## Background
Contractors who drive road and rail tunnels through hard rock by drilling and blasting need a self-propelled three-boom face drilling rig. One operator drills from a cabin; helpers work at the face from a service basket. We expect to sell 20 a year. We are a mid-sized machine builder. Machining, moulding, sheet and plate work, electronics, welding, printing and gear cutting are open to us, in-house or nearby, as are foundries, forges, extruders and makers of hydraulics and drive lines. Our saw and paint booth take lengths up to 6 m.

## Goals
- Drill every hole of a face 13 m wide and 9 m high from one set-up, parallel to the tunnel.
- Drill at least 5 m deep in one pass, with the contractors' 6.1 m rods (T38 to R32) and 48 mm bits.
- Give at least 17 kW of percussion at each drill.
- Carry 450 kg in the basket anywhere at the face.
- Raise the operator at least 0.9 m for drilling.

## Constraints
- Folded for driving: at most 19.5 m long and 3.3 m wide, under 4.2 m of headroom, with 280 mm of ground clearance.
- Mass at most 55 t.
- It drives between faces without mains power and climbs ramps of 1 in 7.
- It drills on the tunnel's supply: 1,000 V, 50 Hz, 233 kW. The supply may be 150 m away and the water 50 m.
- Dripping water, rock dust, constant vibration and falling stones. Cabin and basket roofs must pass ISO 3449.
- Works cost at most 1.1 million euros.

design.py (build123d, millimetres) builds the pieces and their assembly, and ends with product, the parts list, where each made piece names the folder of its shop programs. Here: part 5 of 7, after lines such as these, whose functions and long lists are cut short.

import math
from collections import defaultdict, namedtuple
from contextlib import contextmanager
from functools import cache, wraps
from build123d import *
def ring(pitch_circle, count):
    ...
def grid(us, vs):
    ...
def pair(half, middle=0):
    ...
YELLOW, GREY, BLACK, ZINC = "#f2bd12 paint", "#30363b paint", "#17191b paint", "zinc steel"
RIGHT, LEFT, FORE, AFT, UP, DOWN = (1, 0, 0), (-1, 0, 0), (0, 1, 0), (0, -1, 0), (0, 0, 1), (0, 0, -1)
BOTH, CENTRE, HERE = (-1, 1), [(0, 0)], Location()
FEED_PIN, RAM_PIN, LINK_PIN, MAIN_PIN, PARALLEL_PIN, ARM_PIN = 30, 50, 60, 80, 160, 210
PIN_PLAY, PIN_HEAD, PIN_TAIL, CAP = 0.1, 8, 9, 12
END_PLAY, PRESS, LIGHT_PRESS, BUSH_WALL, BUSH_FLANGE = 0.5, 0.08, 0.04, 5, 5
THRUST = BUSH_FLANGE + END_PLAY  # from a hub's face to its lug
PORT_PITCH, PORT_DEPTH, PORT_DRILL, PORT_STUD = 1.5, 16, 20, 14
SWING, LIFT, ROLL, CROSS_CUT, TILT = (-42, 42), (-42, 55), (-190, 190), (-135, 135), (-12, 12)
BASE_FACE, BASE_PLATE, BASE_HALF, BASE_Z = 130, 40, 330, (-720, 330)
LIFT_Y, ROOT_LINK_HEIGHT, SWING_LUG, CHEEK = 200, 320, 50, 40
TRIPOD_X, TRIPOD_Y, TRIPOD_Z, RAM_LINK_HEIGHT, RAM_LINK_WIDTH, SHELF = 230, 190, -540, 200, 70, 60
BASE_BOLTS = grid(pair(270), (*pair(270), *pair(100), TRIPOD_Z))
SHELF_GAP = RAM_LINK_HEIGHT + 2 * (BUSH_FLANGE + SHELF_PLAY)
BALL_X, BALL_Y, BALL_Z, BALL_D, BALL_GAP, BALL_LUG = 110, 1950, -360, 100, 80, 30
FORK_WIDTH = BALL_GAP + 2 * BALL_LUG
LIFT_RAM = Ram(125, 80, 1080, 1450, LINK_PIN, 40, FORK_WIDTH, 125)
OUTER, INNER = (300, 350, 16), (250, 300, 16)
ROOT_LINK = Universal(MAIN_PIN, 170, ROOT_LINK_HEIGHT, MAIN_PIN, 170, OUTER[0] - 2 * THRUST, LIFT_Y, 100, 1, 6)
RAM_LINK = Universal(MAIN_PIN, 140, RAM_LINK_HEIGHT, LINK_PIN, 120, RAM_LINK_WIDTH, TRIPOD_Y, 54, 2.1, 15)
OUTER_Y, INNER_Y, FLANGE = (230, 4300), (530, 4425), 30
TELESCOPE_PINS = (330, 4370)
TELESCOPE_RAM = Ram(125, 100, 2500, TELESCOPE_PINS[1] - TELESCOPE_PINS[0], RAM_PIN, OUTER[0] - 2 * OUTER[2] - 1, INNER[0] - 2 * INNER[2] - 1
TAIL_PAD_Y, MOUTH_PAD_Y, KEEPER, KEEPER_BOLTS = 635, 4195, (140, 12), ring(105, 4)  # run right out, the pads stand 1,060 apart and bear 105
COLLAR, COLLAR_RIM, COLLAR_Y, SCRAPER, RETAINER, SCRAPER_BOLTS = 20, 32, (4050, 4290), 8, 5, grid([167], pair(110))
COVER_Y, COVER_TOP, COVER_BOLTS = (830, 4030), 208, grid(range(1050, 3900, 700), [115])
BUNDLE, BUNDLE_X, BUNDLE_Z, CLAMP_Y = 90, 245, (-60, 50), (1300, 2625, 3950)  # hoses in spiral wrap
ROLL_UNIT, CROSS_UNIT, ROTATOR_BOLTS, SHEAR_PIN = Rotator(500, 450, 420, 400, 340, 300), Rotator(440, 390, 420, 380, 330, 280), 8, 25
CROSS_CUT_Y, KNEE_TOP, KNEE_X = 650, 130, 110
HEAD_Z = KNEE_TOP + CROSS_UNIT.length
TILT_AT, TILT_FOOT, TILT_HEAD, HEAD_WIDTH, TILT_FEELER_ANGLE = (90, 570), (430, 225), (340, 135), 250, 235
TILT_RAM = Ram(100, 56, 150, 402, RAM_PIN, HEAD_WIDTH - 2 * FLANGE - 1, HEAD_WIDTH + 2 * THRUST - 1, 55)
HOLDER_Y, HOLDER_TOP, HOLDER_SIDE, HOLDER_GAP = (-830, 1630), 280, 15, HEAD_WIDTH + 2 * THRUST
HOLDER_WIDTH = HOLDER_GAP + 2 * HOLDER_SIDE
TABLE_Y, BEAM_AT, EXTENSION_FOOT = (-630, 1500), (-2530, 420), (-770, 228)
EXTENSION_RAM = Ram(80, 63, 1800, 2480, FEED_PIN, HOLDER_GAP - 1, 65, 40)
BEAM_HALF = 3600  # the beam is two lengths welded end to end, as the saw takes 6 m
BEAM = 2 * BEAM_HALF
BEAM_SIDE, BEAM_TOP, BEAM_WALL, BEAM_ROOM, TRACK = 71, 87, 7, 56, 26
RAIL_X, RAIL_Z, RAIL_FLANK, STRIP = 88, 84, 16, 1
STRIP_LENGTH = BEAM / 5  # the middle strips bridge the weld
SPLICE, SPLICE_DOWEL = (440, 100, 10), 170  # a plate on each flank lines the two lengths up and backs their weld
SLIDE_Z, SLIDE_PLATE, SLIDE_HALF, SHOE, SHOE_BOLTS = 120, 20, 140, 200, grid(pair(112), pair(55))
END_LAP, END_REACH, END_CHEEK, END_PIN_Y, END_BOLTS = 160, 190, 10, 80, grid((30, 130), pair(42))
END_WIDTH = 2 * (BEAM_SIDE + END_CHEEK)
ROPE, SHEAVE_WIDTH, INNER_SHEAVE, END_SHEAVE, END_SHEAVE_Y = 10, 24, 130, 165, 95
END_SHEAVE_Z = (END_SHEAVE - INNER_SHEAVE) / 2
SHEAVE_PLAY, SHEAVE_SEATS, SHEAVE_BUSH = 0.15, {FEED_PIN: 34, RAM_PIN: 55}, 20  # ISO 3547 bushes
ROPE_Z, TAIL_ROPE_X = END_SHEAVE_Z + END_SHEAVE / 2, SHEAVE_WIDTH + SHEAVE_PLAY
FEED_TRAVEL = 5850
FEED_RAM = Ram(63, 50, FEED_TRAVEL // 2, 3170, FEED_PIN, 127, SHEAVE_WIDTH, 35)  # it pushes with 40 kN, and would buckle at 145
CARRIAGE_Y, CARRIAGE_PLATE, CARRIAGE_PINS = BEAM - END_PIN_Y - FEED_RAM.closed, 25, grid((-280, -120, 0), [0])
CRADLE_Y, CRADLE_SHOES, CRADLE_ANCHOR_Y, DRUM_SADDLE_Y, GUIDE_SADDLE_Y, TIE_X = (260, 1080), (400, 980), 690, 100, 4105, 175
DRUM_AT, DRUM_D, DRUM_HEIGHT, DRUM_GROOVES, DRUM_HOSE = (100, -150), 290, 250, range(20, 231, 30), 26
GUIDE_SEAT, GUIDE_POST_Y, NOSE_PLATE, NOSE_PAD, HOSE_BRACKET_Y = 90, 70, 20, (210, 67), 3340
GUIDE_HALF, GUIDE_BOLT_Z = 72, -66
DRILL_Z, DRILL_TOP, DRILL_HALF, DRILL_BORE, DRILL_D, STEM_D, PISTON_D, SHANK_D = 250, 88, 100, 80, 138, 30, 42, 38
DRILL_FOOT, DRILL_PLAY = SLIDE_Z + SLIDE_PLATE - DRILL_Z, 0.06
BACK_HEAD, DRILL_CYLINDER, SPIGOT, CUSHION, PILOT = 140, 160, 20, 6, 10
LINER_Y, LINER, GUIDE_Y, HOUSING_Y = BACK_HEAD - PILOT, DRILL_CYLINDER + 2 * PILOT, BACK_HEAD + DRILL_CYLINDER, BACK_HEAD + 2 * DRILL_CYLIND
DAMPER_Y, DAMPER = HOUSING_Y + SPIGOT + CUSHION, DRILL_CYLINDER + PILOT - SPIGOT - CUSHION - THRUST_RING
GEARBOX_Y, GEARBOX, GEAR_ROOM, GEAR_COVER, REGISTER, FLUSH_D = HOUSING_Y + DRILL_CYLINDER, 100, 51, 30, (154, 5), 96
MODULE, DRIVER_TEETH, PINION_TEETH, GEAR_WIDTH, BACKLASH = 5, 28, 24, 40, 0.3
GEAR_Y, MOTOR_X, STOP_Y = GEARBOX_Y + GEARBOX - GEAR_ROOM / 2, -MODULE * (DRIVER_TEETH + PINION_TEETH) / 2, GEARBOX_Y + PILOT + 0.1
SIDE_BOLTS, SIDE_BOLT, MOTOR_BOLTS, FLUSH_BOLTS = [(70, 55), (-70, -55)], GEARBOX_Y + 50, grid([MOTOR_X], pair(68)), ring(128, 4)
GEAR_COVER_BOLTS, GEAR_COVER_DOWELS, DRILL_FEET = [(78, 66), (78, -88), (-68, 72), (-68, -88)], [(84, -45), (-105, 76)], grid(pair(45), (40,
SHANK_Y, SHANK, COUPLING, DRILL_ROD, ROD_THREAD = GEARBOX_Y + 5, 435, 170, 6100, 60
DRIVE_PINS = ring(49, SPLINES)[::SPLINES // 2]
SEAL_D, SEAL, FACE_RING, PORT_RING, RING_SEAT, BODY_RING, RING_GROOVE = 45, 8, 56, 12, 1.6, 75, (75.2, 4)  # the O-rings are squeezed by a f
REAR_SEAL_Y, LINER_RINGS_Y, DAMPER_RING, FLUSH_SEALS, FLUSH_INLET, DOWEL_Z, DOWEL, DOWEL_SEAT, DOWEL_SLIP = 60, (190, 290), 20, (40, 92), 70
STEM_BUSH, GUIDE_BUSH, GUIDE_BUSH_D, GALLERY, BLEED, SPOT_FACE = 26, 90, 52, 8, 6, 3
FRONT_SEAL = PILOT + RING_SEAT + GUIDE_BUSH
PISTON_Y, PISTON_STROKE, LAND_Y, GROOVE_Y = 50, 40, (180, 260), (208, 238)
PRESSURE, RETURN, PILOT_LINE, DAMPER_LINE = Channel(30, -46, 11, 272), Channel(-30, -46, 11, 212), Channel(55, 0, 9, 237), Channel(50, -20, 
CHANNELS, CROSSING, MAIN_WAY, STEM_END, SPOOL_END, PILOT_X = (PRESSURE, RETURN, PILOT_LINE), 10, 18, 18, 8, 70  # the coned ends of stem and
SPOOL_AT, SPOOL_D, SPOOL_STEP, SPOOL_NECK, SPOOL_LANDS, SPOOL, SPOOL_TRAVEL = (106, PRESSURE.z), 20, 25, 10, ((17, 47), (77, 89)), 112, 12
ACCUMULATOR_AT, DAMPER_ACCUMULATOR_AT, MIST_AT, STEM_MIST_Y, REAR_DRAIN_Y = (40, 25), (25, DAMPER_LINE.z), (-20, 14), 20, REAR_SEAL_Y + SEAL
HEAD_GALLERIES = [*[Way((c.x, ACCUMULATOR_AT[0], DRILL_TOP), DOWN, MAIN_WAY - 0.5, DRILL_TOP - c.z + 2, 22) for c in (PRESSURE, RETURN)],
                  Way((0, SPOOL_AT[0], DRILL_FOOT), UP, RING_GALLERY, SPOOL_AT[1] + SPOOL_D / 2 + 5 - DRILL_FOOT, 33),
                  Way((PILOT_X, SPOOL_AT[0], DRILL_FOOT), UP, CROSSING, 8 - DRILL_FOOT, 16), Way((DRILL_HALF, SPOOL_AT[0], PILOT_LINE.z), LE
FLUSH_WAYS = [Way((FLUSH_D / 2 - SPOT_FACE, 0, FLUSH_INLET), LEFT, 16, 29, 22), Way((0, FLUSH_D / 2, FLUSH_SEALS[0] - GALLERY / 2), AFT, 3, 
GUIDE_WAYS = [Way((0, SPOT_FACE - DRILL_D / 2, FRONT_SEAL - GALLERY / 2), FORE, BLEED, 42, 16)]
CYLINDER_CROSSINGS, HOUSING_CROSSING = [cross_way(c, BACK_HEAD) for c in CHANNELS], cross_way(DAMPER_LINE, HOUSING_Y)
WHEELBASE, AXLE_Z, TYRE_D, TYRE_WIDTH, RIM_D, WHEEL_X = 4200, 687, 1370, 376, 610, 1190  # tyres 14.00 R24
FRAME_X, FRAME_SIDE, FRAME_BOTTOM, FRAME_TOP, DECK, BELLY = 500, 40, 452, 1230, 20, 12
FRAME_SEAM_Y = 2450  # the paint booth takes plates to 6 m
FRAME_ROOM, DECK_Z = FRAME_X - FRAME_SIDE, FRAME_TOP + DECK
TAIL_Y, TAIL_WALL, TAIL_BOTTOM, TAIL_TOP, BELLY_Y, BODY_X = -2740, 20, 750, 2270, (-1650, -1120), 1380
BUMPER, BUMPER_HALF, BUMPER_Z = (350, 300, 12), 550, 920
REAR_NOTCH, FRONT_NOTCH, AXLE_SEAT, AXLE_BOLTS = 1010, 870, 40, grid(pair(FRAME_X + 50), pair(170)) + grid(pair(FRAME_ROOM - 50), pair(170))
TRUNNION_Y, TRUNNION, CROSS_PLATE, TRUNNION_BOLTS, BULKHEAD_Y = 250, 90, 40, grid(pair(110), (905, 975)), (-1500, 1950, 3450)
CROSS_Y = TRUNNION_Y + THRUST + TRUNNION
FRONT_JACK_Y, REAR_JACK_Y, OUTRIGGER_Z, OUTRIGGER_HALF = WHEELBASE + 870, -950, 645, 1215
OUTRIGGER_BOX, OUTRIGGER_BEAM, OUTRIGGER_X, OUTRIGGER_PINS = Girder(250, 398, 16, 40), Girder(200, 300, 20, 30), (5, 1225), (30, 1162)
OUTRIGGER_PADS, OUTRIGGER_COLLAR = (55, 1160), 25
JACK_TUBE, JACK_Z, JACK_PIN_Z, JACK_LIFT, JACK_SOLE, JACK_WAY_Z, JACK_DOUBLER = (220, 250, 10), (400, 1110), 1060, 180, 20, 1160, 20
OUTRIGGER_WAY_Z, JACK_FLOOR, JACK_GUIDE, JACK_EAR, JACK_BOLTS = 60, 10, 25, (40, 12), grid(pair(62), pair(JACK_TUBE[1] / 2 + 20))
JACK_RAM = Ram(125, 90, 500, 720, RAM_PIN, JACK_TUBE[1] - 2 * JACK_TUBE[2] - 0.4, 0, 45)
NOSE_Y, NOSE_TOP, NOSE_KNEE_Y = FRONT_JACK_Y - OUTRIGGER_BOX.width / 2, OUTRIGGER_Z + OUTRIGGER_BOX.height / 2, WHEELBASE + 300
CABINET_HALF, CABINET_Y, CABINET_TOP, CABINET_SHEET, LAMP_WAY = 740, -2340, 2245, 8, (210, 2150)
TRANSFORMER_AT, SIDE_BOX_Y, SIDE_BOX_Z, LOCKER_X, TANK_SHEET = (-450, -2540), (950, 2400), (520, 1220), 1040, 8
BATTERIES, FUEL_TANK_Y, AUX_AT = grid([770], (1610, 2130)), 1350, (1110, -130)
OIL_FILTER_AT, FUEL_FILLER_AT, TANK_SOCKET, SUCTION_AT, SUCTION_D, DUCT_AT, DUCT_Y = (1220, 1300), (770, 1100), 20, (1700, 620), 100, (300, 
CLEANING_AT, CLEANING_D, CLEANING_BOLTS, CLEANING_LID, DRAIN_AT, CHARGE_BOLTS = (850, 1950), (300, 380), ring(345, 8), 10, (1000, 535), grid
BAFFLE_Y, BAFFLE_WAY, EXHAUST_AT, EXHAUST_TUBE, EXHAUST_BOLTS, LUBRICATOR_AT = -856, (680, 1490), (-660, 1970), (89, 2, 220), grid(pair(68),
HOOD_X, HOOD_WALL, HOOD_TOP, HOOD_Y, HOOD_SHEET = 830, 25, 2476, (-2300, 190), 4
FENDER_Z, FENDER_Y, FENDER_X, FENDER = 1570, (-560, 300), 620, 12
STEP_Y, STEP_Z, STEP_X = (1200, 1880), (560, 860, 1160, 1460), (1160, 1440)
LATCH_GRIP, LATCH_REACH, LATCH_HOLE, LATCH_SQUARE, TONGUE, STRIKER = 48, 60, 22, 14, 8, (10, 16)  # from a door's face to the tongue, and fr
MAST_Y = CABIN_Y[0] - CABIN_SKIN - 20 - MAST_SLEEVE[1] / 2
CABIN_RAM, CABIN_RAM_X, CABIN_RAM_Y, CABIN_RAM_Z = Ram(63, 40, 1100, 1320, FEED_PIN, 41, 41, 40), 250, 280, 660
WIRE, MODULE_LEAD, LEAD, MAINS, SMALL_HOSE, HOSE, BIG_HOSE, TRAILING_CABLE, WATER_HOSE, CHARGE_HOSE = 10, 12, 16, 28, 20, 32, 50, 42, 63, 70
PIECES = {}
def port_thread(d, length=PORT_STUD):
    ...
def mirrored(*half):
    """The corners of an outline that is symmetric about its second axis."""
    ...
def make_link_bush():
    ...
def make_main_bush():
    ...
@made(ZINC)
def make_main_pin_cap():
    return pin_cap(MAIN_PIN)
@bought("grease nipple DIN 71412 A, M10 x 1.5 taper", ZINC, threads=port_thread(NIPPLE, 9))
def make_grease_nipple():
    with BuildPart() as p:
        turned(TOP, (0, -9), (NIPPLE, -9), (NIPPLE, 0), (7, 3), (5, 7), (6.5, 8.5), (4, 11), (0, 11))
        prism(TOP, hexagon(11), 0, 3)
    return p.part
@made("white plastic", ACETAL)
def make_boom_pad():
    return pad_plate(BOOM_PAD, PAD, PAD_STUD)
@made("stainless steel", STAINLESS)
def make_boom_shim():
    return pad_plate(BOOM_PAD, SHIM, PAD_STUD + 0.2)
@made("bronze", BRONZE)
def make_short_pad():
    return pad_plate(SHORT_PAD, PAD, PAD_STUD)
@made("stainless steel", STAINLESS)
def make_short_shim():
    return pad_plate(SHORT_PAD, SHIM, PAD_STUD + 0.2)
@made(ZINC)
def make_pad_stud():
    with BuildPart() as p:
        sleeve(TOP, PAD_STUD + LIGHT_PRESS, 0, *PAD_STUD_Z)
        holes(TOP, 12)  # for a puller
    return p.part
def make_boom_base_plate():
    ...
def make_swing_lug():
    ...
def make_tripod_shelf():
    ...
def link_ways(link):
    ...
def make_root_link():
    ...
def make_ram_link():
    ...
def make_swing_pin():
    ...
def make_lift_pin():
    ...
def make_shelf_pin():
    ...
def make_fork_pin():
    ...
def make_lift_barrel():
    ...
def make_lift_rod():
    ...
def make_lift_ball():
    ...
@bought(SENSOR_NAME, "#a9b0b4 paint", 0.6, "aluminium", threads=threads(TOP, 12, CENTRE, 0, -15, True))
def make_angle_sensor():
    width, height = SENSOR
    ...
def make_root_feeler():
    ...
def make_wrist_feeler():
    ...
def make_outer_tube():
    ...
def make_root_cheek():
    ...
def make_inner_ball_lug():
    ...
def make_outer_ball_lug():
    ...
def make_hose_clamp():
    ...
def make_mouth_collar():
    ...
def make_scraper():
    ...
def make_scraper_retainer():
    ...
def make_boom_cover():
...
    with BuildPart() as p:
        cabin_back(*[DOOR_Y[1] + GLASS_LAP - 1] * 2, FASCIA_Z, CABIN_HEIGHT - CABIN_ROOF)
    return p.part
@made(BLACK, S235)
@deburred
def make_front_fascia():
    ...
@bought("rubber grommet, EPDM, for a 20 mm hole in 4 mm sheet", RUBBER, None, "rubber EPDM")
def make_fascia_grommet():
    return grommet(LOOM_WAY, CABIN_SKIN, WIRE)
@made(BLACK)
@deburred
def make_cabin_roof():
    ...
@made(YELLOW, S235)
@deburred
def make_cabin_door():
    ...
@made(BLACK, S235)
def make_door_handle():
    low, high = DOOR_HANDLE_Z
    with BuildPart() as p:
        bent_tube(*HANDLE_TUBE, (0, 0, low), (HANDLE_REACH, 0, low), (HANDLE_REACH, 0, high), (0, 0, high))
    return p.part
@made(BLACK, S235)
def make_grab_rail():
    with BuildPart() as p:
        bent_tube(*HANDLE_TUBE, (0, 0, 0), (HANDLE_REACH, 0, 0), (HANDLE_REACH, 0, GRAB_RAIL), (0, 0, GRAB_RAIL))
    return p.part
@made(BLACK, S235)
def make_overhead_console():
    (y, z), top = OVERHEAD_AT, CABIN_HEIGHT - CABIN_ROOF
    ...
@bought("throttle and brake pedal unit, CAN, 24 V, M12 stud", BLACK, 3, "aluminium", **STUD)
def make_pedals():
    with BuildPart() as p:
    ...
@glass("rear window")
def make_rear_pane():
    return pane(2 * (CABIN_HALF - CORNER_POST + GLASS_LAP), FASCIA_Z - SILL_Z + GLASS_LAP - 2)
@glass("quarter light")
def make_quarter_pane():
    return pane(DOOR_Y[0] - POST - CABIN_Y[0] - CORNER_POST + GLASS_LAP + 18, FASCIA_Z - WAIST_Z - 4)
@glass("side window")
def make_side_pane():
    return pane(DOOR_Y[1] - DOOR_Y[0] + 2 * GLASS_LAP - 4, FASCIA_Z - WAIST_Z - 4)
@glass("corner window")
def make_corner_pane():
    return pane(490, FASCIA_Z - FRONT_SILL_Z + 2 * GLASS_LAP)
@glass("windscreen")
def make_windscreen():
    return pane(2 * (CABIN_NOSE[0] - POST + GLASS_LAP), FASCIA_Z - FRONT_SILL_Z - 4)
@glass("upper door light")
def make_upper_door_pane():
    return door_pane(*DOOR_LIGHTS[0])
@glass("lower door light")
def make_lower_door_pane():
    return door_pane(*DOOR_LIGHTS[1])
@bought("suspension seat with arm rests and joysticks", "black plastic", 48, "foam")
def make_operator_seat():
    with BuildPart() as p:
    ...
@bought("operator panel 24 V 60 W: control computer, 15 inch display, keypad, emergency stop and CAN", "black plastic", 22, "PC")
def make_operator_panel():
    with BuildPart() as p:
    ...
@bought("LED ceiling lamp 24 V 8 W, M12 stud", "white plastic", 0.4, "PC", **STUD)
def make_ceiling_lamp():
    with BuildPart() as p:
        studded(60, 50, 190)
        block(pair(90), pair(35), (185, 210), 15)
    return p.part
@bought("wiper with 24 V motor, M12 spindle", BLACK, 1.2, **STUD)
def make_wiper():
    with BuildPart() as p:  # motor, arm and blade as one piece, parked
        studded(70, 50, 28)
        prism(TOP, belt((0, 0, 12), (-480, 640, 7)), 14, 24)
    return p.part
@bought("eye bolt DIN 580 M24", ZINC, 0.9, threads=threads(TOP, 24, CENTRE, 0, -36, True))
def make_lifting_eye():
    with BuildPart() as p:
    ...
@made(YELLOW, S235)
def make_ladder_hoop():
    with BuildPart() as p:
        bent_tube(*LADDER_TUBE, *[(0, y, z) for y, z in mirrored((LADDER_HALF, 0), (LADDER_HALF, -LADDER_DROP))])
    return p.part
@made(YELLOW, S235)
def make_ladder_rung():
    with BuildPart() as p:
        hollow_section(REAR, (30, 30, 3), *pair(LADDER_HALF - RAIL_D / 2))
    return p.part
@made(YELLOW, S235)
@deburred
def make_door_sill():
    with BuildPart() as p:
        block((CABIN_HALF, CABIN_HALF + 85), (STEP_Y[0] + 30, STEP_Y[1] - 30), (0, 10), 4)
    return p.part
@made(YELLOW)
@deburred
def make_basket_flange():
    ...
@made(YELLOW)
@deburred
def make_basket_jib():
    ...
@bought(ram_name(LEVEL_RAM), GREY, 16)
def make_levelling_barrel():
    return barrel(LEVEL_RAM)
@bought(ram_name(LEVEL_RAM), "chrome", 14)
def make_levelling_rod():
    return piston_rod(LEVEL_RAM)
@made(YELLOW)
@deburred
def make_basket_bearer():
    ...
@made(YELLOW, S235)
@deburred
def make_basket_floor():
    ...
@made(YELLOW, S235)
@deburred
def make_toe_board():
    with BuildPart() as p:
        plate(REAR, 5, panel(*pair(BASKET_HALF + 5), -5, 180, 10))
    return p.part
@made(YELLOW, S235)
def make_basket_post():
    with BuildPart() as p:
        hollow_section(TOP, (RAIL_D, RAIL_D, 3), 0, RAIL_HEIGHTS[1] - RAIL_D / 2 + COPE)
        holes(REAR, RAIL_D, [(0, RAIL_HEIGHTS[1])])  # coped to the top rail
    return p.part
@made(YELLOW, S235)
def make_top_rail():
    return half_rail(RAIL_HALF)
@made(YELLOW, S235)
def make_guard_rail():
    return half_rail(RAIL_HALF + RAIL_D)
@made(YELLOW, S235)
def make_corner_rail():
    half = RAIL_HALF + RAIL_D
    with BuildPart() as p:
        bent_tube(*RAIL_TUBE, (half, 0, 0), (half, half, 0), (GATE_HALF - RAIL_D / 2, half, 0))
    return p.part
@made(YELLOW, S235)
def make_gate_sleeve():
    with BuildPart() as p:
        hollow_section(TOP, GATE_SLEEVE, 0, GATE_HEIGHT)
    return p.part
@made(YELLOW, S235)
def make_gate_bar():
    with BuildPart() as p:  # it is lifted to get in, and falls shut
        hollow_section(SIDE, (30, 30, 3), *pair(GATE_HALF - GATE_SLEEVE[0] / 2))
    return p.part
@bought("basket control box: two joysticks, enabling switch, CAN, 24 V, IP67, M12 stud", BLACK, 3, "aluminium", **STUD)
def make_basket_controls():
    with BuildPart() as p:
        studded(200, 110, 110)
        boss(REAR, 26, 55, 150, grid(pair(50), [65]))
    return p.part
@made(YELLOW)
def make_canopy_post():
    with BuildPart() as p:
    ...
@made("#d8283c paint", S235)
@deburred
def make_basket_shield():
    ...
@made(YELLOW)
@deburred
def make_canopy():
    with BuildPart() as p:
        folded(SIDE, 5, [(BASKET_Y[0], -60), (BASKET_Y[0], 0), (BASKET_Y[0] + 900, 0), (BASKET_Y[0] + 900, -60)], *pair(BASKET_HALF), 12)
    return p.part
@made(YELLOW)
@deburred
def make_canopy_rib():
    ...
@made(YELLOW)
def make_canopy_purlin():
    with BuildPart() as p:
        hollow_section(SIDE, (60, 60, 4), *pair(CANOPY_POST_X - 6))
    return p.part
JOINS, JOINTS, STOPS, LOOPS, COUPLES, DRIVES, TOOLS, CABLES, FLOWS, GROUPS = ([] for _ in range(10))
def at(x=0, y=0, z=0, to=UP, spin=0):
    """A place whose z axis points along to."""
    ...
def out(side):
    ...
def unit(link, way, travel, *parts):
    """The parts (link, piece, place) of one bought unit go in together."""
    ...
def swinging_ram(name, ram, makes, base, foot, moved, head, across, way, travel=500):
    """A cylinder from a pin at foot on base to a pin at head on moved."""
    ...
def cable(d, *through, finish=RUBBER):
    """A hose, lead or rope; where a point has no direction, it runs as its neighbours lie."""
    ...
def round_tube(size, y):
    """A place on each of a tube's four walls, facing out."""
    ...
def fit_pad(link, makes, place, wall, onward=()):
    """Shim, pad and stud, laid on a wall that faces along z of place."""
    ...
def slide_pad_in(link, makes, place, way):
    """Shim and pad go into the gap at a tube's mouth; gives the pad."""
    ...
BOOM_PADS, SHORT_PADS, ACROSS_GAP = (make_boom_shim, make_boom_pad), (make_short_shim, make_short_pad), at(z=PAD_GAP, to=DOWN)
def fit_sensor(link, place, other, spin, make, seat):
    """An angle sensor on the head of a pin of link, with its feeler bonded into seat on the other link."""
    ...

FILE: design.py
def fit_boom(name, base, pose):
    """Root, tripod cylinders and telescope; gives the link at the face of the inner tube's flange."""
    root = base.joint("hinge", f"{name} swing", HERE, UP, pose.swing, SWING)
    outer = root.joint("hinge", f"{name} lift", at(0, LIFT_Y), RIGHT, pose.lift, LIFT)
    inner = outer.joint("slide", f"{name} telescope", HERE, FORE, pose.telescope, (0, TELESCOPE_RAM.stroke))
    lug_z, shelf_z, cheeks = ROOT_LINK_HEIGHT / 2 + THRUST, SHELF_GAP / 2, OUTER[0] + 2 * CHEEK
    with base.aside(f"{name} base", FORE):
        back = base.put(make_boom_base_plate, at(0, -BASE_FACE - BASE_PLATE / 2))
        for s in BOTH:
            base.put(make_swing_lug, at(z=s * (lug_z + SWING_LUG / 2)), FORE, weld=back)
            base.put(make_tripod_shelf, at(z=TRIPOD_Z + s * (shelf_z + SHELF / 2)), FORE, weld=back)
    base.bolts(24, 80, [at(x, -BASE_FACE, z, FORE) for x, z in BASE_BOLTS])
    tripod = [(f"{name} {hand} ram", base, outer, s) for s, hand in zip(BOTH, ("port", "starboard"))]
    ram_links = [fit_ram_link(*leg) for leg in tripod]
    with root.aside(f"{name} root link", FORE):
        link = root.put(make_root_link)
        root.bushes(make_main_bush, link, ROOT_LINK_HEIGHT, HERE)
        root.bushes(make_main_bush, link, OUTER[0] - 2 * THRUST, at(0, LIFT_Y, 0, RIGHT))
        root.nipples(link_ways(ROOT_LINK))
    base.pin(make_swing_pin, MAIN_PIN, 2 * (lug_z + SWING_LUG), at(to=DOWN))
    fit_sensor(base, at(z=lug_z + SWING_LUG + CAP), root, 90, make_root_feeler, link)
    with outer.aside(f"{name} boom", FORE):
        tube = outer.put(make_outer_tube)
        for s in BOTH:
            outer.put(make_root_cheek, at(s * (OUTER[0] + CHEEK) / 2), out(s), weld=tube)
            outer.put(make_inner_ball_lug, at(s * (BALL_X - (BALL_GAP + BALL_LUG) / 2), BALL_Y, BALL_Z), DOWN, weld=tube)
            outer.put(make_outer_ball_lug, at(s * (BALL_X + (BALL_GAP + BALL_LUG) / 2), BALL_Y, BALL_Z), out(s), weld=tube)
        for y in CLAMP_Y:
            outer.put(make_hose_clamp, at(0, y, spin=90 - 90 * pose.hoses), out(pose.hoses), weld=tube)
        for y in COLLAR_Y:
            outer.put(make_mouth_collar, at(0, y), FORE, weld=tube)
        with inner.aside(f"{name} inner tube", FORE, OUTER_Y[1]):
            slider = inner.put(make_inner_tube)
            inner.push(make_boom_flange, at(0, INNER_Y[1], 0, FORE), weld=slider)
            ram = unit(inner, AFT, INNER_Y[1], (outer, make_telescope_barrel, at(0, TELESCOPE_PINS[0])), (inner, make_telescope_rod, at(0, TELESCOPE_PINS[0])))
            for place in round_tube(INNER, TAIL_PAD_Y):
                fit_pad(inner, BOOM_PADS, place, slider)
        outer.pin(make_telescope_pin, RAM_PIN, cheeks, at(0, TELESCOPE_PINS[0], 0, LEFT))
        for place in round_tube(OUTER, MOUTH_PAD_Y):
            pad = slide_pad_in(outer, BOOM_PADS, place * at(z=-OUTER[2], to=DOWN), FORE)
            outer.push(make_pad_keeper, place, press=pad)
            outer.bolts(12, 25, [place * Pos(u, v, KEEPER[1]) for u, v in KEEPER_BOLTS])
        inner.pin(make_ram_pin, RAM_PIN, INNER[0], at(0, TELESCOPE_PINS[1], 0, LEFT))
        outer.put(make_boom_cover)
        for s in BOTH:
            outer.bolts(16, 20, [at(s * (OUTER[0] / 2 + 4), y, z, out(s)) for y, z in COVER_BOLTS])
            outer.put(make_scraper, at(0, OUTER_Y[1] + SCRAPER / 2, spin=90 - 90 * s), out(s))
            outer.put(make_scraper_retainer, at(0, OUTER_Y[1] + SCRAPER + RETAINER / 2, spin=90 - 90 * s), out(s))
        outer.bolts(8, 25, [at(x, OUTER_Y[1] + SCRAPER + RETAINER, z, FORE) for x, z in mirrored(*SCRAPER_BOLTS)])
    outer.pin(make_lift_pin, MAIN_PIN, cheeks, at(to=LEFT))
    fit_sensor(outer, at(cheeks / 2 + CAP, to=RIGHT), root.shifted(at(0, LIFT_Y)), -90, make_root_feeler, link)
    rams = [fit_tripod_ram(*leg, ram_link) for leg, ram_link in zip(tripod, ram_links)]
    root.driven(rams[0], 80000, 110000, 8, **{"with": outer.name})  # opposite strokes swing
    outer.driven(rams[1], 230000, 280000, 8, **{"with": root.name})  # equal strokes lift; with the boom level, 200 kNm hold it at full reach
    inner.driven(ram, 75000, 85000, 200)  # the bore side is relieved at 70 bar
    inner.stopped(ram)
    return inner.shifted(at(0, INNER_Y[1] + FLANGE))


def fit_ram_link(name, base, outer, s):
    """A cylinder's universal link between the shelves, turned toward its ball on the boom."""
    foot = at(s * TRIPOD_X, 0, TRIPOD_Z)
    seen = ((base.frame * foot).inverse() * Pos(outer.point(s * BALL_X, BALL_Y, BALL_Z))).position
    link = base.joint("hinge", f"{name} link", foot, UP, math.degrees(math.atan2(-seen.X, seen.Y)))
    with link.aside(f"{name} universal link", FORE, 200):
        cross = link.put(make_ram_link)
        link.bushes(make_main_bush, cross, RAM_LINK_HEIGHT, HERE)
        link.bushes(make_link_bush, cross, RAM_LINK_WIDTH, at(0, TRIPOD_Y, 0, RIGHT))
        link.nipples(link_ways(RAM_LINK))
    base.pin(make_shelf_pin, MAIN_PIN, SHELF_GAP + 2 * SHELF, foot * at(to=DOWN))
    return link


def fit_tripod_ram(name, base, outer, s, link):
    ball = at(s * BALL_X, BALL_Y, BALL_Z)
    target = (outer.frame * ball).position
    seen = ((link.frame * at(0, TRIPOD_Y)).inverse() * Pos(target)).position
    rod = link.joint("hinge", f"{name} rod", at(0, TRIPOD_Y), RIGHT, math.degrees(math.atan2(seen.Z, seen.Y)))
    tube = rod.joint("slide", f"{name} barrel", at(0, LIFT_RAM.closed), FORE, seen.length - LIFT_RAM.closed)
    LOOPS.append({"between": [tube.name, outer.name], "type": "ball", "at": tuple(target), "axis": tuple(outer.way(RIGHT))})
    parts = unit(base, DOWN, 250, (tube, make_lift_barrel, at(to=DOWN)), (rod, make_lift_rod, at(0, LIFT_RAM.closed, 0, DOWN)), (outer, make_lift_ball, ball))
    rod.pin(make_fork_pin, LINK_PIN, FORK_WIDTH, at(to=out(-s)))
    outer.pin(make_fork_pin, LINK_PIN, FORK_WIDTH, ball * at(to=out(-s)))
    return parts[:2]


def fit_wrist(name, tip, pose):
    """Two rotation units, the tilting head and the feed holder."""
    knee = tip.joint("hinge", f"{name} roll-over", at(0, ROLL_UNIT.length / 2), FORE, pose.roll, ROLL)
    face = knee.shifted(at(0, ROLL_UNIT.length / 2))
    seat = knee.shifted(at(0, CROSS_CUT_Y - ROLL_UNIT.length / 2))
    turret = seat.joint("hinge", f"{name} cross-cut", at(z=HEAD_Z - 100), UP, pose.cross_cut, CROSS_CUT)
    head = turret.shifted(at(z=100 - HEAD_Z))
    holder = head.joint("hinge", f"{name} tilt", at(0, *TILT_AT), RIGHT, pose.tilt, TILT)
    knee.driven(unit(tip, FORE, 100, (tip, make_roll_housing, at(to=FORE)), (face, make_roll_shaft, at(0, -ROLL_UNIT.length, 0, FORE))), 32000, 38000, 20)
    tip.bolts(20, 60, [at(x, -FLANGE, z, AFT) for x, z in ring(ROLL_UNIT.flange_circle, ROTATOR_BOLTS)], singly=True)
    with knee.aside(f"{name} knee", FORE):
        disc = face.put(make_knee_flange, at(to=FORE))
        cheeks = [seat.put(make_knee_cheek, at(s * KNEE_X), FORE, weld=disc) for s in BOTH]
        seat.put(make_knee_seat, at(z=KNEE_TOP - FLANGE / 2), weld=[disc, *cheeks])
    face.bolts(20, 60, [at(x, FLANGE, z, FORE) for x, z in ring(ROLL_UNIT.output_circle, ROTATOR_BOLTS)])
    turret.driven(unit(seat, UP, 200, (seat, make_cross_cut_shaft, at(z=HEAD_Z, to=DOWN)), (head, make_cross_cut_housing, at(z=HEAD_Z, to=DOWN))), 32000, 38000, 15)  # on its side and run right out, the feed takes 28 kNm
    seat.bolts(20, 60, [at(x, y, KNEE_TOP - FLANGE, DOWN) for x, y in ring(CROSS_UNIT.output_circle, ROTATOR_BOLTS)])
    with head.aside(f"{name} head"):
        disc = head.put(make_head_flange, at(z=HEAD_Z))
        cheeks = [head.put(make_head_cheek, at(s * (HEAD_WIDTH - FLANGE) / 2), weld=disc) for s in BOTH]
        hub = head.push(make_tilt_hub, at(0, *TILT_AT, RIGHT), 300, weld=cheeks)
        head.bushes(make_main_bush, hub, HEAD_WIDTH, at(0, *TILT_AT, RIGHT))
        head.nipples(TILT_HUB_WAYS, at(0, *TILT_AT, RIGHT))
    head.bolts(20, 60, [at(x, y, HEAD_Z + FLANGE) for x, y in ring(CROSS_UNIT.flange_circle, ROTATOR_BOLTS)])
    holder.driven(swinging_ram(f"{name} tilt", TILT_RAM, (make_tilt_barrel, make_tilt_rod), head, (0, *TILT_FOOT), holder, (0, *TILT_HEAD), LEFT, UP), 38000, 45000, 5)
    head.pin(make_ram_pin, RAM_PIN, HEAD_WIDTH, at(0, *TILT_FOOT, LEFT))
    with holder.aside(f"{name} holder"):
        end = holder.put(make_holder_end, at(0, HOLDER_Y[0] - 6))
        sides = [holder.put(make_holder_side, at(s * (HOLDER_GAP + HOLDER_SIDE) / 2), out(s), weld=end) for s in BOTH]
        holder.put(make_holder_deck, at(z=HOLDER_TOP + 4), weld=sides)
        for y in TABLE_Y:
            holder.put(make_holder_table, at(0, y, HOLDER_TOP + SLIDE_PLATE / 2), weld=sides)
    holder.pin(make_tilt_pin, MAIN_PIN, HOLDER_WIDTH, at(to=RIGHT))
    fit_sensor(holder, at(-HOLDER_WIDTH / 2 - CAP, to=LEFT), head.shifted(at(0, *TILT_AT)), 90 - TILT_FEELER_ANGLE, make_wrist_feeler, cheeks[0])
    holder.pin(make_tilt_ram_pin, RAM_PIN, HOLDER_WIDTH, at(0, *TILT_HEAD, LEFT))
    return holder


def fit_shoes(link, name):
    """Two V pads in their holders, bolted to the plate that lies SLIDE_Z above the link's origin."""
    for spin in (0, 180):
        shoe = link.shifted(at(z=RAIL_Z, spin=spin))
        with shoe.aside(f"{name} shoe {spin}", RIGHT, 80):
            shoe.put(make_pad_holder)
            shoe.put(make_slide_pad, HERE, LEFT, 80)
        shoe.bolts(12, 80, [at(x, y, -24, DOWN) for x, y in SHOE_BOLTS[2:]])
        shoe.then((600, 0, 0))


def fit_drill(name, drill):
    """The rock drill, stacked from the gear housing."""
    along = lambda y, x=0, z=0: at(x, y, z, FORE)
    cover_y = GEARBOX_Y + GEARBOX
    spindle = drill.joint("hinge", f"{name} rotation", at(0, GEAR_Y), FORE)
    steel = spindle.shifted(at(0, -GEAR_Y))
    rotor = drill.joint("hinge", f"{name} rotation motor", at(MOTOR_X, GEARBOX_Y), FORE)
    hammer = drill.joint("slide", f"{name} percussion", at(0, PISTON_Y), FORE, 0, (-PISTON_STROKE, 0))
    valve = drill.joint("slide", f"{name} spool", at(DRILL_HALF - PORT_STUD - SPOOL, *SPOOL_AT), LEFT, 0, (0, SPOOL_TRAVEL), holds_by="load")
    cushion = drill.joint("slide", f"{name} damper", at(0, DAMPER_Y), AFT, 0, (0, CUSHION), holds_by="load")
    housing = drill.put(make_gear_housing, at(0, GEARBOX_Y))
    drill.push(make_link_bush, at(0, cover_y - GEAR_ROOM, 0, AFT), 100, DOWN, press=housing)
    motor = unit(drill, AFT, 120, (drill, make_rotation_motor, at(MOTOR_X, GEARBOX_Y)), (rotor, make_rotation_motor_shaft, HERE))
    drill.bolts(12, 30, [at(x, GEARBOX_Y - 15, z, AFT) for x, z in MOTOR_BOLTS])
    pinion = rotor.push(make_motor_pinion, at(0, GEAR_Y - GEARBOX_Y, 0, FORE, 180), press=motor[1])
    mesh = Rot(0, 0, 180 / DRIVER_TEETH)
    with spindle.aside(f"{name} driver", FORE, 120):
        driver = spindle.push(make_driver_gear, along(0) * mesh)
        for spot in DRIVE_PINS:
            steel.push(make_drive_pin, along(STOP_Y + 1) * mesh * Pos(*spot), 30, DOWN, press=driver)
    shank = steel.push(make_shank_adapter, along(SHANK_Y) * mesh, 150)
    for x, z in GEAR_COVER_DOWELS:
        drill.push(make_dowel, along(cover_y - DOWEL[1] / 2, x, z), press=housing)
    with drill.aside(f"{name} gear cover", FORE, 400):
        cover = drill.put(make_gear_cover, at(0, cover_y))
        for x in (0, MOTOR_X):
            drill.push(make_link_bush, along(cover_y, x), 100, DOWN, press=cover)
    drill.bolts(12, 55, [along(cover_y + GEAR_COVER + REGISTER[1], x, z) for x, z in GEAR_COVER_BOLTS])
    with drill.aside(f"{name} flushing head", FORE, 350):
        flusher = drill.push(make_flushing_head, along(cover_y + GEAR_COVER))
        for make, y in ((make_rod_seal, FLUSH_SEALS[1]), (make_lantern_ring, FLUSH_INLET), (make_rod_seal, FLUSH_SEALS[0])):
            drill.push(make, along(cover_y + GEAR_COVER + y), 120, DOWN, press=flusher)
        drill.push(make_shank_bush, along(cover_y + GEAR_COVER), 60, DOWN, press=flusher)
    drill.bolts(12, 45, [along(cover_y + GEAR_COVER + 20, x, z) for x, z in FLUSH_BOLTS])
    steel.push(make_stop_sleeve, along(STOP_Y) * mesh, 250, DOWN)
    with cushion.aside(f"{name} damper", AFT, 300):
        damper = cushion.push(make_damper_piston, along(0))
        cushion.push(make_rod_seal, along(DAMPER_SEAL), 40, press=damper)
        thrust = cushion.push(make_thrust_ring, along(DAMPER), press=damper)
        cushion.o_ring(BODY_RING, 3, along(DAMPER_RING), DOWN)
    drill.o_ring(PORT_RING, 2, along(GEARBOX_Y + RING_SEAT / 2, DAMPER_LINE.x, DAMPER_LINE.z), DOWN, 300)
    drill.push(make_dowel, along(GEARBOX_Y - DOWEL[1] / 2, 0, DOWEL_Z), 300, DOWN, press=housing)
    with drill.aside(f"{name} damper housing", AFT, 300):
        fit_plugged(drill.shifted(along(HOUSING_Y)), make_damper_housing, [HOUSING_CROSSING])
    with drill.aside(f"{name} piston guide", AFT, 100):
        guide = drill.push(make_piston_guide, along(GUIDE_Y))
        drill.o_ring(BODY_RING, 3, along(HOUSING_Y + SPIGOT / 2))
        drill.push(make_rod_seal, along(GUIDE_Y + FRONT_SEAL), 130, DOWN, press=guide)
        drill.push(make_guide_bush, at(0, GUIDE_Y + FRONT_SEAL, 0, AFT), 130, press=guide)
        drill.o_ring(FACE_RING, 2, along(GUIDE_Y + PILOT + RING_SEAT / 2), DOWN)
    with drill.aside(f"{name} liner", AFT, 100):
        liner = drill.push(make_piston_liner, along(LINER_Y))
        for y, sense in zip(LINER_RINGS_Y, (DOWN, UP)):
            drill.o_ring(BODY_RING, 3, along(y), sense, 70)
    with drill.aside(f"{name} cylinder", AFT, 200):
        fit_plugged(drill.shifted(along(BACK_HEAD)), make_drill_cylinder, CYLINDER_CROSSINGS)
    piston = hammer.push(make_impact_piston, along(0), 550, DOWN)
    with drill.aside(f"{name} back head", AFT, 100):
        head = fit_plugged(drill, make_back_head, HEAD_GALLERIES)
        drill.push(make_stem_seal, along(REAR_SEAL_Y), press=head)
        drill.push(make_stem_bush, along(REAR_SEAL_Y + SEAL), press=head)
        drill.o_ring(FACE_RING, 2, along(LINER_Y - RING_SEAT / 2))
        for c in CHANNELS:
            drill.o_ring(PORT_RING, 2, along(BACK_HEAD - RING_SEAT / 2, c.x, c.z))
        drill.push(make_dowel, along(BACK_HEAD - DOWEL[1] / 2, 0, DOWEL_Z), press=head)
    for x, z in SIDE_BOLTS:
        drill.push(make_side_bolt, at(x, -25, z, AFT), SIDE_BOLT + 20)
    drill.nuts(20, [at(x, 0, z, AFT) for x, z in SIDE_BOLTS])
    spool = valve.push(make_spool, at(to=RIGHT), 140)
    plug = drill.push(make_spool_plug, at(DRILL_HALF, *SPOOL_AT, RIGHT))
    for place in (*[at(s * DRILL_HALF, *ACCUMULATOR_AT, out(s)) for s in BOTH], at(0, GEARBOX_Y) * at(DRILL_HALF, *DAMPER_ACCUMULATOR_AT, RIGHT)):
        drill.push(make_accumulator, place)
    COUPLES.append({"follows": rotor.name, "drive": spindle.name, "ratio": -DRIVER_TEETH / PINION_TEETH, "between": [pinion, driver]})
    spindle.driven(motor, 700, 720, 1440, brake=False)
    hammer.driven([liner, piston], 9800, 10600, 12000, brake=False)
    hammer.stopped([piston, head], [piston, shank])
    valve.stopped([spool, plug], [spool, head])
    cushion.stopped([thrust, housing], [damper, guide])
    spot, behind_land = lambda *p: tuple(drill.point(*p)), ((STEM_D + PISTON_D) / 4, LAND_Y[0] - 20, 0)
    for port, open_at, shut_at in ((PRESSURE, SPOOL_TRAVEL, 0), (RETURN, 0, SPOOL_TRAVEL)):
        FLOWS.append({"of": "oil", "bar": 230, "in": spot(port.x, 4, port.z), "out": spot(*behind_land), "open": {valve.name: open_at}, "shut": {valve.name: shut_at}})
    return steel


def fit_plugged(link, make, ways):
    copy = link.put(make)
    for way in ways:
        name = f"Taper plug M{way.port}"
        PIECES[name] = {"bought": f"taper plug DIN 906 M{way.port} x 1.5, with thread sealant", "material": "steel", "finish": ZINC, "threads": port_thread(way.port, 12)}
        link.push((name, make_taper_plug(way.port)), Plane(Vector(way.mouth) + Vector(way.along), z_dir=-Vector(way.along)).location, 20)
    return copy


def fit_sheave(name, link, make, bearing, place):
    with link.aside(name, UP, 300):
        link.push(bearing, place, press=link.put(make, place))


def fit_feed_end(name, end, make, turned_over, thickness, sheaves):
    """A sheave housing on the beam's end at the origin of end."""
    with end.aside(name, AFT, 250):
        face = end.put(make, at(0, -END_REACH - thickness / 2) * turned_over)
        for s in BOTH:
            end.put(make_end_cheek, at(s * (BEAM_SIDE + END_CHEEK / 2)), FORE, weld=face)
        for x in sheaves:
            fit_sheave(f"{name} sheave {x:.0f}", end, make_end_sheave, make_end_sheave_bush, at(x, -END_SHEAVE_Y, END_SHEAVE_Z, RIGHT))
        for s in BOTH:
            end.put(make_short_spacer if s * sheaves[-1] > 0 else make_sheave_spacer, at(s * BEAM_SIDE, -END_SHEAVE_Y, END_SHEAVE_Z, out(-s)))
        end.pin(make_sheave_pin, RAM_PIN, END_WIDTH, at(0, -END_SHEAVE_Y, END_SHEAVE_Z, LEFT))
    for s in BOTH:
        end.bolts(12, 25, [at(s * END_WIDTH / 2, y, z, out(s)) for y, z in END_BOLTS])
    end.pin(make_beam_end_pin, FEED_PIN, END_WIDTH, at(0, END_PIN_Y, 0, LEFT))
    return face


def fit_rod_guide(link, y, post):
    link.circlip(GUIDE_SEAT, at(0, y + NOSE_PLATE, DRILL_Z, FORE), link.push(make_rod_guide, at(0, y, DRILL_Z, FORE), 100, DOWN, press=post))
    link.bolts(10, 160, [at(GUIDE_HALF, y + NOSE_PLATE / 2, DRILL_Z + GUIDE_BOLT_Z, RIGHT)])
    link.nuts(10, [at(-GUIDE_HALF, y + NOSE_PLATE / 2, DRILL_Z + GUIDE_BOLT_Z, LEFT)])

def fit_feed(name, holder, pose):
    """The feed on its holder; pose.hoses is the side on which its hoses run."""
    beam = holder.joint("slide", f"{name} extension", at(0, *BEAM_AT), FORE, pose.extension, (0, EXTENSION_RAM.stroke))
    cradle = beam.joint("slide", f"{name} feed", HERE, FORE, 0, (0, FEED_TRAVEL))
    carriage = beam.joint("slide", f"{name} sheave carriage", at(0, CARRIAGE_Y), AFT, 0, (0, FEED_RAM.stroke))
    saddles = beam.joint("slide", f"{name} saddles", HERE, FORE, 0, (0, FEED_RAM.stroke))
    hand, plate_z = Rot(0, 90 - 90 * pose.hoses, 0), SLIDE_Z + SLIDE_PLATE / 2
    nose, ram_base = beam.shifted(at(0, BEAM, spin=180)), at(0, BEAM - END_PIN_Y, spin=180)
    foot = at(0, EXTENSION_FOOT[0] - BEAM_AT[0], EXTENSION_FOOT[1] - BEAM_AT[1])
    lug, ports_down = foot * at(0, EXTENSION_RAM.closed), Rot(0, 180, 0)
    pusher = unit(holder, FORE, 2600, (holder, make_extension_barrel, at(0, *EXTENSION_FOOT) * ports_down), (beam, make_extension_rod, foot * ports_down))
    holder.pin(make_extension_pin, FEED_PIN, HOLDER_WIDTH, at(0, *EXTENSION_FOOT, LEFT))
    with beam.aside(f"{name} feed"):
        rear = beam.put(make_feed_beam)
        front = nose.put(make_feed_beam, weld=rear)
        for s in BOTH:
            beam.put(make_extension_lug, lug * at(s * (EXTENSION_RAM.rod_eye + 21) / 2), DOWN, weld=front)
            splice = beam.put(make_beam_splice, at(s * (BEAM_SIDE + SPLICE[2] / 2), BEAM_HALF), out(s), weld=[rear, front])
            for y, length in zip(pair(SPLICE_DOWEL, BEAM_HALF), (rear, front)):
                beam.push(make_dowel, at(s * (BEAM_SIDE + SPLICE[2] - DOWEL[1]), y, 0, out(s)), press=[splice, length])
        beam.put(make_hose_bracket, at(0, HOSE_BRACKET_Y, spin=90 - 90 * pose.hoses), out(pose.hoses), weld=rear)
        for end, y in [(beam, BEAM_HALF)] + [(end, n * STRIP_LENGTH) for n in (1.5, 0.5) for end in (beam, nose)]:
            for turn in (Rot(0, 0, 0), Rot(0, 180, 0), Rot(180, 0, 0), Rot(0, 0, 180)):
                end.put(make_rail_strip, at(0, y) * turn, AFT, y + STRIP_LENGTH / 2 + 20)
        with beam.aside(f"{name} feed drive", FORE, BEAM_HALF + 100):
            with beam.aside(f"{name} feed cylinder", FORE):
                ram = unit(beam, FORE, 100, (beam, make_feed_barrel, ram_base), (carriage, make_feed_rod, at(0, FEED_RAM.closed, spin=180)))
                beam.put(make_barrel_support, at(0, CARRIAGE_Y + 130), AFT, press=ram[0])
            for y, z in CARRIAGE_PINS[:2]:
                fit_sheave(f"{name} carriage sheave {y}", carriage, make_carriage_sheave, make_carriage_sheave_bush, at(0, y, z, RIGHT))
            pins = [carriage.push(make_carriage_pin, at(0, y, z, RIGHT), 130) for y, z in CARRIAGE_PINS]
            for s in BOTH:
                cheek = (SHEAVE_WIDTH + CARRIAGE_PLATE) / 2 + SHEAVE_PLAY
                carriage.put(make_carriage_cheek, at(s * cheek), out(s))
                carriage.put(make_carriage_shoe, at(s * (cheek + CARRIAGE_PLATE)), out(s), press=pins)
        fit_feed_end(f"{name} tail", beam, make_feed_tail_plate, at(spin=90 - 90 * pose.hoses), END_CHEEK, (0, TAIL_ROPE_X))
        face = fit_feed_end(f"{name} nose", nose, make_nose_plate, HERE, NOSE_PLATE, (0,))
        fit_rod_guide(beam, BEAM + END_REACH, face)
        beam.push(make_nose_pad, at(0, BEAM + END_REACH + NOSE_PLATE, 0, FORE))
        drill = cradle.shifted(at(0, CRADLE_Y[0], DRILL_Z))
        with cradle.aside(f"{name} cradle"):
            table = cradle.put(make_cradle, at(z=plate_z))
            cradle.put(make_rope_anchor, at(0, CRADLE_ANCHOR_Y), DOWN, weld=table)
            with cradle.aside(f"{name} rock drill"):
                steel = fit_drill(name, drill)
            drill.bolts(16, 40, [at(x, y, DRILL_FOOT - SLIDE_PLATE, DOWN) for x, y in DRILL_FEET])
        with saddles.aside(f"{name} drum saddle"):
            table = saddles.put(make_drum_saddle, at(0, DRUM_SADDLE_Y, plate_z) * hand)
            saddles.put(make_rope_anchor, at(TAIL_ROPE_X, DRUM_SADDLE_Y), DOWN, weld=table)
            axle = saddles.shifted(at(pose.hoses * DRUM_AT[0], DRUM_SADDLE_Y + DRUM_AT[1], SLIDE_Z))
            axle.put(make_hose_drum, at(z=SLIDE_PLATE + END_PLAY))
            grip = SLIDE_PLATE + DRUM_HEIGHT + END_PLAY
            axle.pin(make_drum_pin, RAM_PIN, grip, at(z=grip / 2))
        with saddles.aside(f"{name} guide saddle"):
            table = saddles.put(make_guide_saddle, at(0, GUIDE_SADDLE_Y, plate_z) * hand)
            post = saddles.put(make_guide_post, at(0, GUIDE_SADDLE_Y + GUIDE_POST_Y, DRILL_Z), weld=table)
            fit_rod_guide(saddles, GUIDE_SADDLE_Y + GUIDE_POST_Y - SLIDE_PLATE / 2, post)
        for link, y in ((saddles, DRUM_SADDLE_Y), (saddles, GUIDE_SADDLE_Y), *[(cradle, y) for y in CRADLE_SHOES]):
            fit_shoes(link.shifted(at(0, y)), f"{name} {y}")
        saddles.put(make_saddle_tie, at(-pose.hoses * TIE_X, 0, SLIDE_Z - 15), out(-pose.hoses))
        saddles.bolts(12, 50, [at(-pose.hoses * TIE_X, y, SLIDE_Z - 30, DOWN) for y in (DRUM_SADDLE_Y, GUIDE_SADDLE_Y)])
        rod_y = SHANK_Y + SHANK
        steel.push(make_coupling, at(0, rod_y - COUPLING / 2, 0, FORE))
        steel.push(make_drill_rod, at(0, rod_y, 0, FORE), DRILL_ROD + 100)
        bit = steel.push(make_drill_bit, at(0, rod_y + DRILL_ROD, 0, FORE))
    for y in TABLE_Y:
        fit_shoes(holder.shifted(at(0, y, BEAM_AT[1], DOWN)), f"{name} holder {y}")
    beam.pin(make_extension_lug_pin, FEED_PIN, EXTENSION_RAM.rod_eye + 41, lug * at(to=LEFT))
    beam.driven(pusher, 40000, 45000, 200)  # relieved at 90 bar: twice the feed force
    beam.stopped(pusher)
    cradle.driven(ram, 20000, 24000, 600)  # relieved at 155 bar; the ropes double the cylinder's travel and halve its force
    cradle.stopped(ram)
    COUPLES.extend({"follows": link.name, "drive": cradle.name, "ratio": 0.5, "cable": True} for link in (carriage, saddles))
    TOOLS.append({"on": bit, "at": tuple(steel.point(0, rod_y + DRILL_ROD + 50, 0)), "payload_kg": 0})
    reeve_feed(beam, cradle, carriage, saddles, pose.hoses)
    return beam


def reeve_feed(beam, cradle, carriage, saddles, side):
    """Feed, return and tail ropes, and the eight hoses round the drum; each has a standing and a running part."""
    # The ropes stand on the beam's two end pins; their thimbles and threaded tensioners are left out
    r, big = INNER_SHEAVE / 2, END_SHEAVE / 2
    (pull, _), (back, _), _ = CARRIAGE_PINS
    anchors = {1: [beam.via(0, BEAM - END_PIN_Y, 25, (0, -1, 1)), beam.via(0, BEAM - 250, r, AFT)], -1: [beam.via(0, END_PIN_Y, 20, FORE), beam.via(0, 400, r, FORE)]}
    for s, sheave_y, end_y in ((1, back, BEAM + END_SHEAVE_Y), (-1, pull, -END_SHEAVE_Y)):
        away, toward, bight = (0, -s, 0), (0, s, 0), carriage.via(0, sheave_y - s * r, 0, DOWN)
        cable(ROPE, *anchors[s], carriage.via(0, sheave_y, r, away), bight, finish="steel")
        cable(ROPE, bight, carriage.via(0, sheave_y, -r, toward), beam.via(0, end_y, -r, toward), beam.via(0, end_y + s * big, END_SHEAVE_Z, UP), beam.via(0, end_y, ROPE_Z, away),
              cradle.via(0, CRADLE_ANCHOR_Y + s * 20, ROPE_Z, away), finish="steel")
    x = TAIL_ROPE_X
    cable(ROPE, carriage.via(x, -385, -15, AFT), carriage.via(x, -700, -r, AFT), beam.via(x, -END_SHEAVE_Y, -r, AFT), beam.via(x, -END_SHEAVE_Y - big, END_SHEAVE_Z, UP),
          beam.via(x, -END_SHEAVE_Y, ROPE_Z, FORE), saddles.via(x, DRUM_SADDLE_Y, ROPE_Z, FORE), finish="steel")
    x, y, r = DRUM_AT[0], DRUM_SADDLE_Y + DRUM_AT[1], DRUM_D / 2
    on = cradle.shifted(at(0, CRADLE_Y[0], DRILL_Z)).via
    over = lambda lane, *ys: [on(lane, v, DRILL_TOP + 18, AFT) for v in (*ys, BACK_HEAD, 0)]
    inlet_y, drain_y, mist_y, crown = GEARBOX_Y + GEARBOX + GEAR_COVER + FLUSH_INLET, GUIDE_Y + GUIDE_WAYS[0].mouth[2], GEARBOX_Y + MIST_AT[1], DRILL_D / 2 - SPOT_FACE
    tees = on(0, REAR_DRAIN_Y - 50, 140, AFT), on(MIST_AT[0], STEM_MIST_Y - 60, 150, AFT)  # the back head's two ports branch off here
    ports = [*[[on(c.x, 0, c.z, AFT)] for c in (PRESSURE, RETURN)], *[[on(MOTOR_X + e, GEARBOX_Y - 200, 20, AFT), *over(e - 45)] for e in pair(18)],
             [on(0, DAMPER_LINE.y, crown, UP), on(12, DAMPER_LINE.y - 90, 155, AFT), *over(30)],
             [on(FLUSH_WAYS[0].mouth[0], inlet_y, 0, RIGHT), on(130, inlet_y - 15, 75), *over(62, GEARBOX_Y + GEARBOX)],
             [on(0, drain_y, crown, UP), on(0, drain_y - 100, 165, AFT), tees[0]],
             [on(MIST_AT[0], mist_y, DRILL_TOP, UP), on(MIST_AT[0], mist_y - 110, 195, AFT), tees[1]]]  # percussion, rotation, damper, water, drain, oil mist
    for port_y, tee in zip((REAR_DRAIN_Y, STEM_MIST_Y), tees):
        cable(MODULE_LEAD, on(0, port_y, DRILL_TOP, UP), tee)
    for groove, port in zip(DRUM_GROOVES, ports):
        z = SLIDE_Z + SLIDE_PLATE + groove
        bight = saddles.via(side * x, y - r, z, out(side))
        cable(DRUM_HOSE, *port, saddles.via(side * (x - r), y, z, AFT), bight)
        cable(DRUM_HOSE, bight, saddles.via(side * (x + r), y, z, FORE), beam.via(side * (x + r), HOSE_BRACKET_Y, z, FORE))


def fit_jack_housing(link, onto):
    tube = link.put(make_jack_housing, HERE, RIGHT, weld=onto)
    link.put(make_jack_cap, at(z=JACK_Z[1] + 5), UP, 50, weld=tube)
    for spin in (0, 180):
        link.put(make_jack_ear, at(z=JACK_Z[0], spin=spin), DOWN, weld=tube)
        link.put(make_jack_doubler, at(spin=spin) * at(0, (JACK_TUBE[1] + JACK_DOUBLER) / 2), RIGHT, weld=tube)


def fit_jack(name, link):
    place = at(z=JACK_PIN_Z, spin=90) * Rot(-90, 0, 0)
    leg = link.joint("slide", name, place, FORE, JACK_RAM.stroke - JACK_LIFT, (0, JACK_RAM.stroke))
    with link.aside(name, DOWN, 700):
        ram = unit(link, DOWN, 100, (link, make_jack_barrel, place), (leg, make_jack_rod, HERE))
        link.put(make_jack_guide, at(z=JACK_Z[0] - JACK_GUIDE / 2), DOWN, 500)
        leg.push(make_jack_foot, at(0, JACK_RAM.closed + JACK_SOLE, 0, AFT), 50, DOWN)
        leg.circlip(RAM_PIN, at(0, JACK_RAM.closed + JACK_FLOOR, 0, FORE), ram[1])
    for x, y in JACK_BOLTS:
        link.bolts(12, 35, [at(x, y, JACK_Z[0] + JACK_EAR[1])])
        link.then((260, 0, 0), (0, 0, -380))
    link.pin(make_jack_pin, RAM_PIN, JACK_TUBE[1] + 2 * JACK_DOUBLER, at(z=JACK_PIN_Z, to=AFT))
    leg.driven(ram, 250000, 300000, 50)
    leg.stopped(ram)


def fit_girder(link, girder, flange, web):
    """Gives its plates in the order of round_tube."""
    z = (girder.height - girder.flange) / 2
    bottom = link.put(flange, at(z=-z))
    webs = [link.put(web, at(0, y), weld=bottom) for y in pair((girder.width - girder.web) / 2)]
    return [*webs, link.put(flange, at(z=z), weld=webs), bottom]


def fit_frame(rig):
    """The welded frame; gives the front halves of its sides."""
    wall = rig.put(make_tail_wall, at(0, TAIL_Y - TAIL_WALL / 2))
    sides = [rig.put(make_frame_side, at(s * (FRAME_X - FRAME_SIDE / 2)), FORE, weld=wall) for s in BOTH]
    fronts = [rig.put(make_front_frame_side, at(s * (FRAME_X - FRAME_SIDE / 2)), FORE, weld=side) for s, side in zip(BOTH, sides)]
    bulkheads = [rig.put(make_bulkhead, at(0, y), UP, 900, weld=fronts if y > FRAME_SEAM_Y else sides) for y in BULKHEAD_Y]
    crosses = [rig.put(make_axle_cross_plate, at(0, s * (CROSS_Y + CROSS_PLATE / 2)), UP, 500, weld=sides) for s in BOTH]
    for x in (*pair(31, -CABIN_RAM_X), *pair(31, CABIN_RAM_X)):
        rig.put(make_cabin_ram_hanger, at(x), AFT, weld=crosses[1])
    rig.put(make_axle_seat, at(0, WHEELBASE, FRONT_NOTCH - AXLE_SEAT / 2), DOWN, 500, weld=fronts)
    cross = rig.shifted(at(0, FRONT_JACK_Y, OUTRIGGER_Z))
    with cross.aside("outrigger box", FORE):
        rig.box = web, _, top, bottom = fit_girder(cross, OUTRIGGER_BOX, make_outrigger_box_flange, make_outrigger_box_web)
        for x in pair(OUTRIGGER_HALF - OUTRIGGER_COLLAR / 2):
            cross.put(make_outrigger_collar, at(x), UP, 450, weld=rig.box)
    JOINS.extend([front, wall, "weld"] for front, wall in grid(fronts, (web, top)))
    rig.put(make_tower_floor, HERE, UP, 400, weld=[*fronts, bulkheads[2]])
    rig.put(make_nose_floor, HERE, UP, 900, weld=[*fronts, bulkheads[2], bottom])
    rig.put(make_nose_deck, HERE, UP, 500, weld=[*fronts, top])
    for s, side, front in zip(BOTH, sides, fronts):
        jack = rig.shifted(rear_jack(s))
        fit_jack_housing(jack, jack.put(make_jack_packer, at(-JACK_TUBE[0] / 2 - 10), RIGHT, weld=side))
        rig.put(make_outrigger_gusset, at(s * FRAME_X, NOSE_Y, FRAME_BOTTOM + 20) * Rot(0, 90 - 90 * s, 0), DOWN, weld=[front, bottom])
        rig.put(make_front_fender, at(s * (BODY_X + FRAME_X) / 2, WHEELBASE, AXLE_Z), out(s), weld=front)
    belly = rig.put(make_belly_plate, HERE, DOWN, weld=sides)
    deck = rig.put(make_rear_deck, at(z=DECK_Z - DECK / 2), UP, 1200, weld=[*sides, wall])
    bumper = rig.shifted(at(0, TAIL_Y - TAIL_WALL - BUMPER[0] / 2, BUMPER_Z))
    beam = bumper.put(make_bumper, HERE, AFT, weld=wall)
    cabinet = rig.put(make_cabinet, HERE, UP, 1200, weld=[deck, wall])
    rig.put(make_cabinet_roof, at(z=CABINET_TOP + CABINET_SHEET / 2), weld=cabinet)
    rig.put(make_mast_foot, at(z=DECK_Z), weld=deck)
    rig.put(make_cabin_mast, at(0, MAST_Y), weld=deck)  # and to its foot over a root gap
    walls = []
    for s in BOTH:
        bumper.put(make_bumper_cap, at(s * (BUMPER_HALF + 5)), out(s), weld=beam)
        rig.put(make_reel_skirt, at(s * (BODY_X + 10)), out(s), weld=[belly, wall])
        house = rig.put(make_wheel_house, at(s * (FENDER_X - 6)), weld=deck)
        fender = rig.put(make_rear_fender, at(s * ((BODY_X + FENDER_X) / 2 - 3)), out(s), 900, weld=house)
        walls.append(rig.put(make_hood_wall, at(s * (HOOD_X - HOOD_WALL / 2)), UP, 1200, weld=[deck, wall, fender]))
        bay = rig.put(make_side_bay, at(s * ((BODY_X + HOOD_X) / 2 - 3)), out(s), 600, weld=[fender, walls[-1]])
        rig.put(make_hatch_rail, at(s * (BODY_X - 3)), out(s), weld=bay)
    rig.put(make_hood_front, at(0, HOOD_Y[1] + 5), UP, 1000, weld=walls)
    rig.put(make_radiator_baffle, at(0, BAFFLE_Y), UP, 1300, weld=walls)
    tank = rig.shifted(at(0, sum(SIDE_BOX_Y), spin=180))
    for link, side, shell, end, filler in ((tank, sides[0], make_oil_tank, make_oil_tank_end, OIL_FILTER_AT), (rig, sides[1], make_side_locker, make_locker_end, FUEL_FILLER_AT)):
        box = link.put(shell, HERE, RIGHT, weld=side)
        link.put(make_tank_socket, at(*filler, SIDE_BOX_Z[1] + TANK_SHEET), weld=box)
        if link is rig:
            rig.put(make_locker_partition, at(0, FUEL_TANK_Y), AFT, 430, weld=box)
        else:
            tank.put(make_cleaning_socket, at(*CLEANING_AT, SIDE_BOX_Z[1] + TANK_SHEET), weld=box)
        for s, y in zip(BOTH, SIDE_BOX_Y):
            link.put(end, at(0, y + s * TANK_SHEET / 2), RIGHT, 900, weld=[box, side])
    stringers = [rig.put(make_step_stringer, at(0, y + 5 * s), RIGHT, weld=box) for s, y in zip(BOTH, STEP_Y)]
    for z in STEP_Z:
        rig.put(make_step_tread, at(z=z), RIGHT, 400, weld=stringers)
    rig.put(make_step_riser, HERE, UP, 1100, weld=stringers)
    return fronts


def rear_jack(side):
    return at(side * (FRAME_X + 20 + JACK_TUBE[0] / 2), REAR_JACK_Y, spin=90 - 90 * side)


@contextmanager
def fit_flap(name, link, axis, make, angle, way=RIGHT, travel=400):
    """A door or hatch that is fitted out aside; it swings about the z axis of axis."""
    flap = link.joint("hinge", name, axis, DOWN, angle, (0, 90))
    flap.entry, flap.fixed = JOINTS[-1], link.shifted(axis)
    with flap.aside(name, way, travel):
        flap.leaf = flap.put(make)
        yield flap


def fit_hinges(flap, post, spots, stop):
    for z in spots:
        hinge = unit(flap.fixed, (1, -0.3, 0), 100, (flap.fixed, make_hinge_fixed_leaf, at(z=z)), (flap, make_hinge_moving_leaf, at(z=z)))
        JOINS.extend([[hinge[0], post, "weld"], [hinge[1], flap.leaf, "weld"]])
    flap.entry["holds_by"] = hinge
    flap.stopped([flap.leaf, stop], [hinge[1], post])


def fit_latch(name, door, place):
    """A lever on the door's face at place, whose tongue turns behind a striker along x."""
    lever = door.joint("hinge", name, place, UP, 0, (0, 90))
    rose, handle = JOINTS[-1]["holds_by"] = unit(lever, UP, 80, (door, make_latch_rose, place), (lever, make_latch_lever, HERE))
    JOINS.append([rose, door.leaf, "weld"])
    lever.put(make_latch_tongue, at(z=-LATCH_GRIP), DOWN, 20)
    lever.bolts(8, 16, [at(z=-LATCH_GRIP - TONGUE, to=DOWN)])
    lever.stopped([handle, rose])
    door.entry.setdefault("after", {})[name] = 90
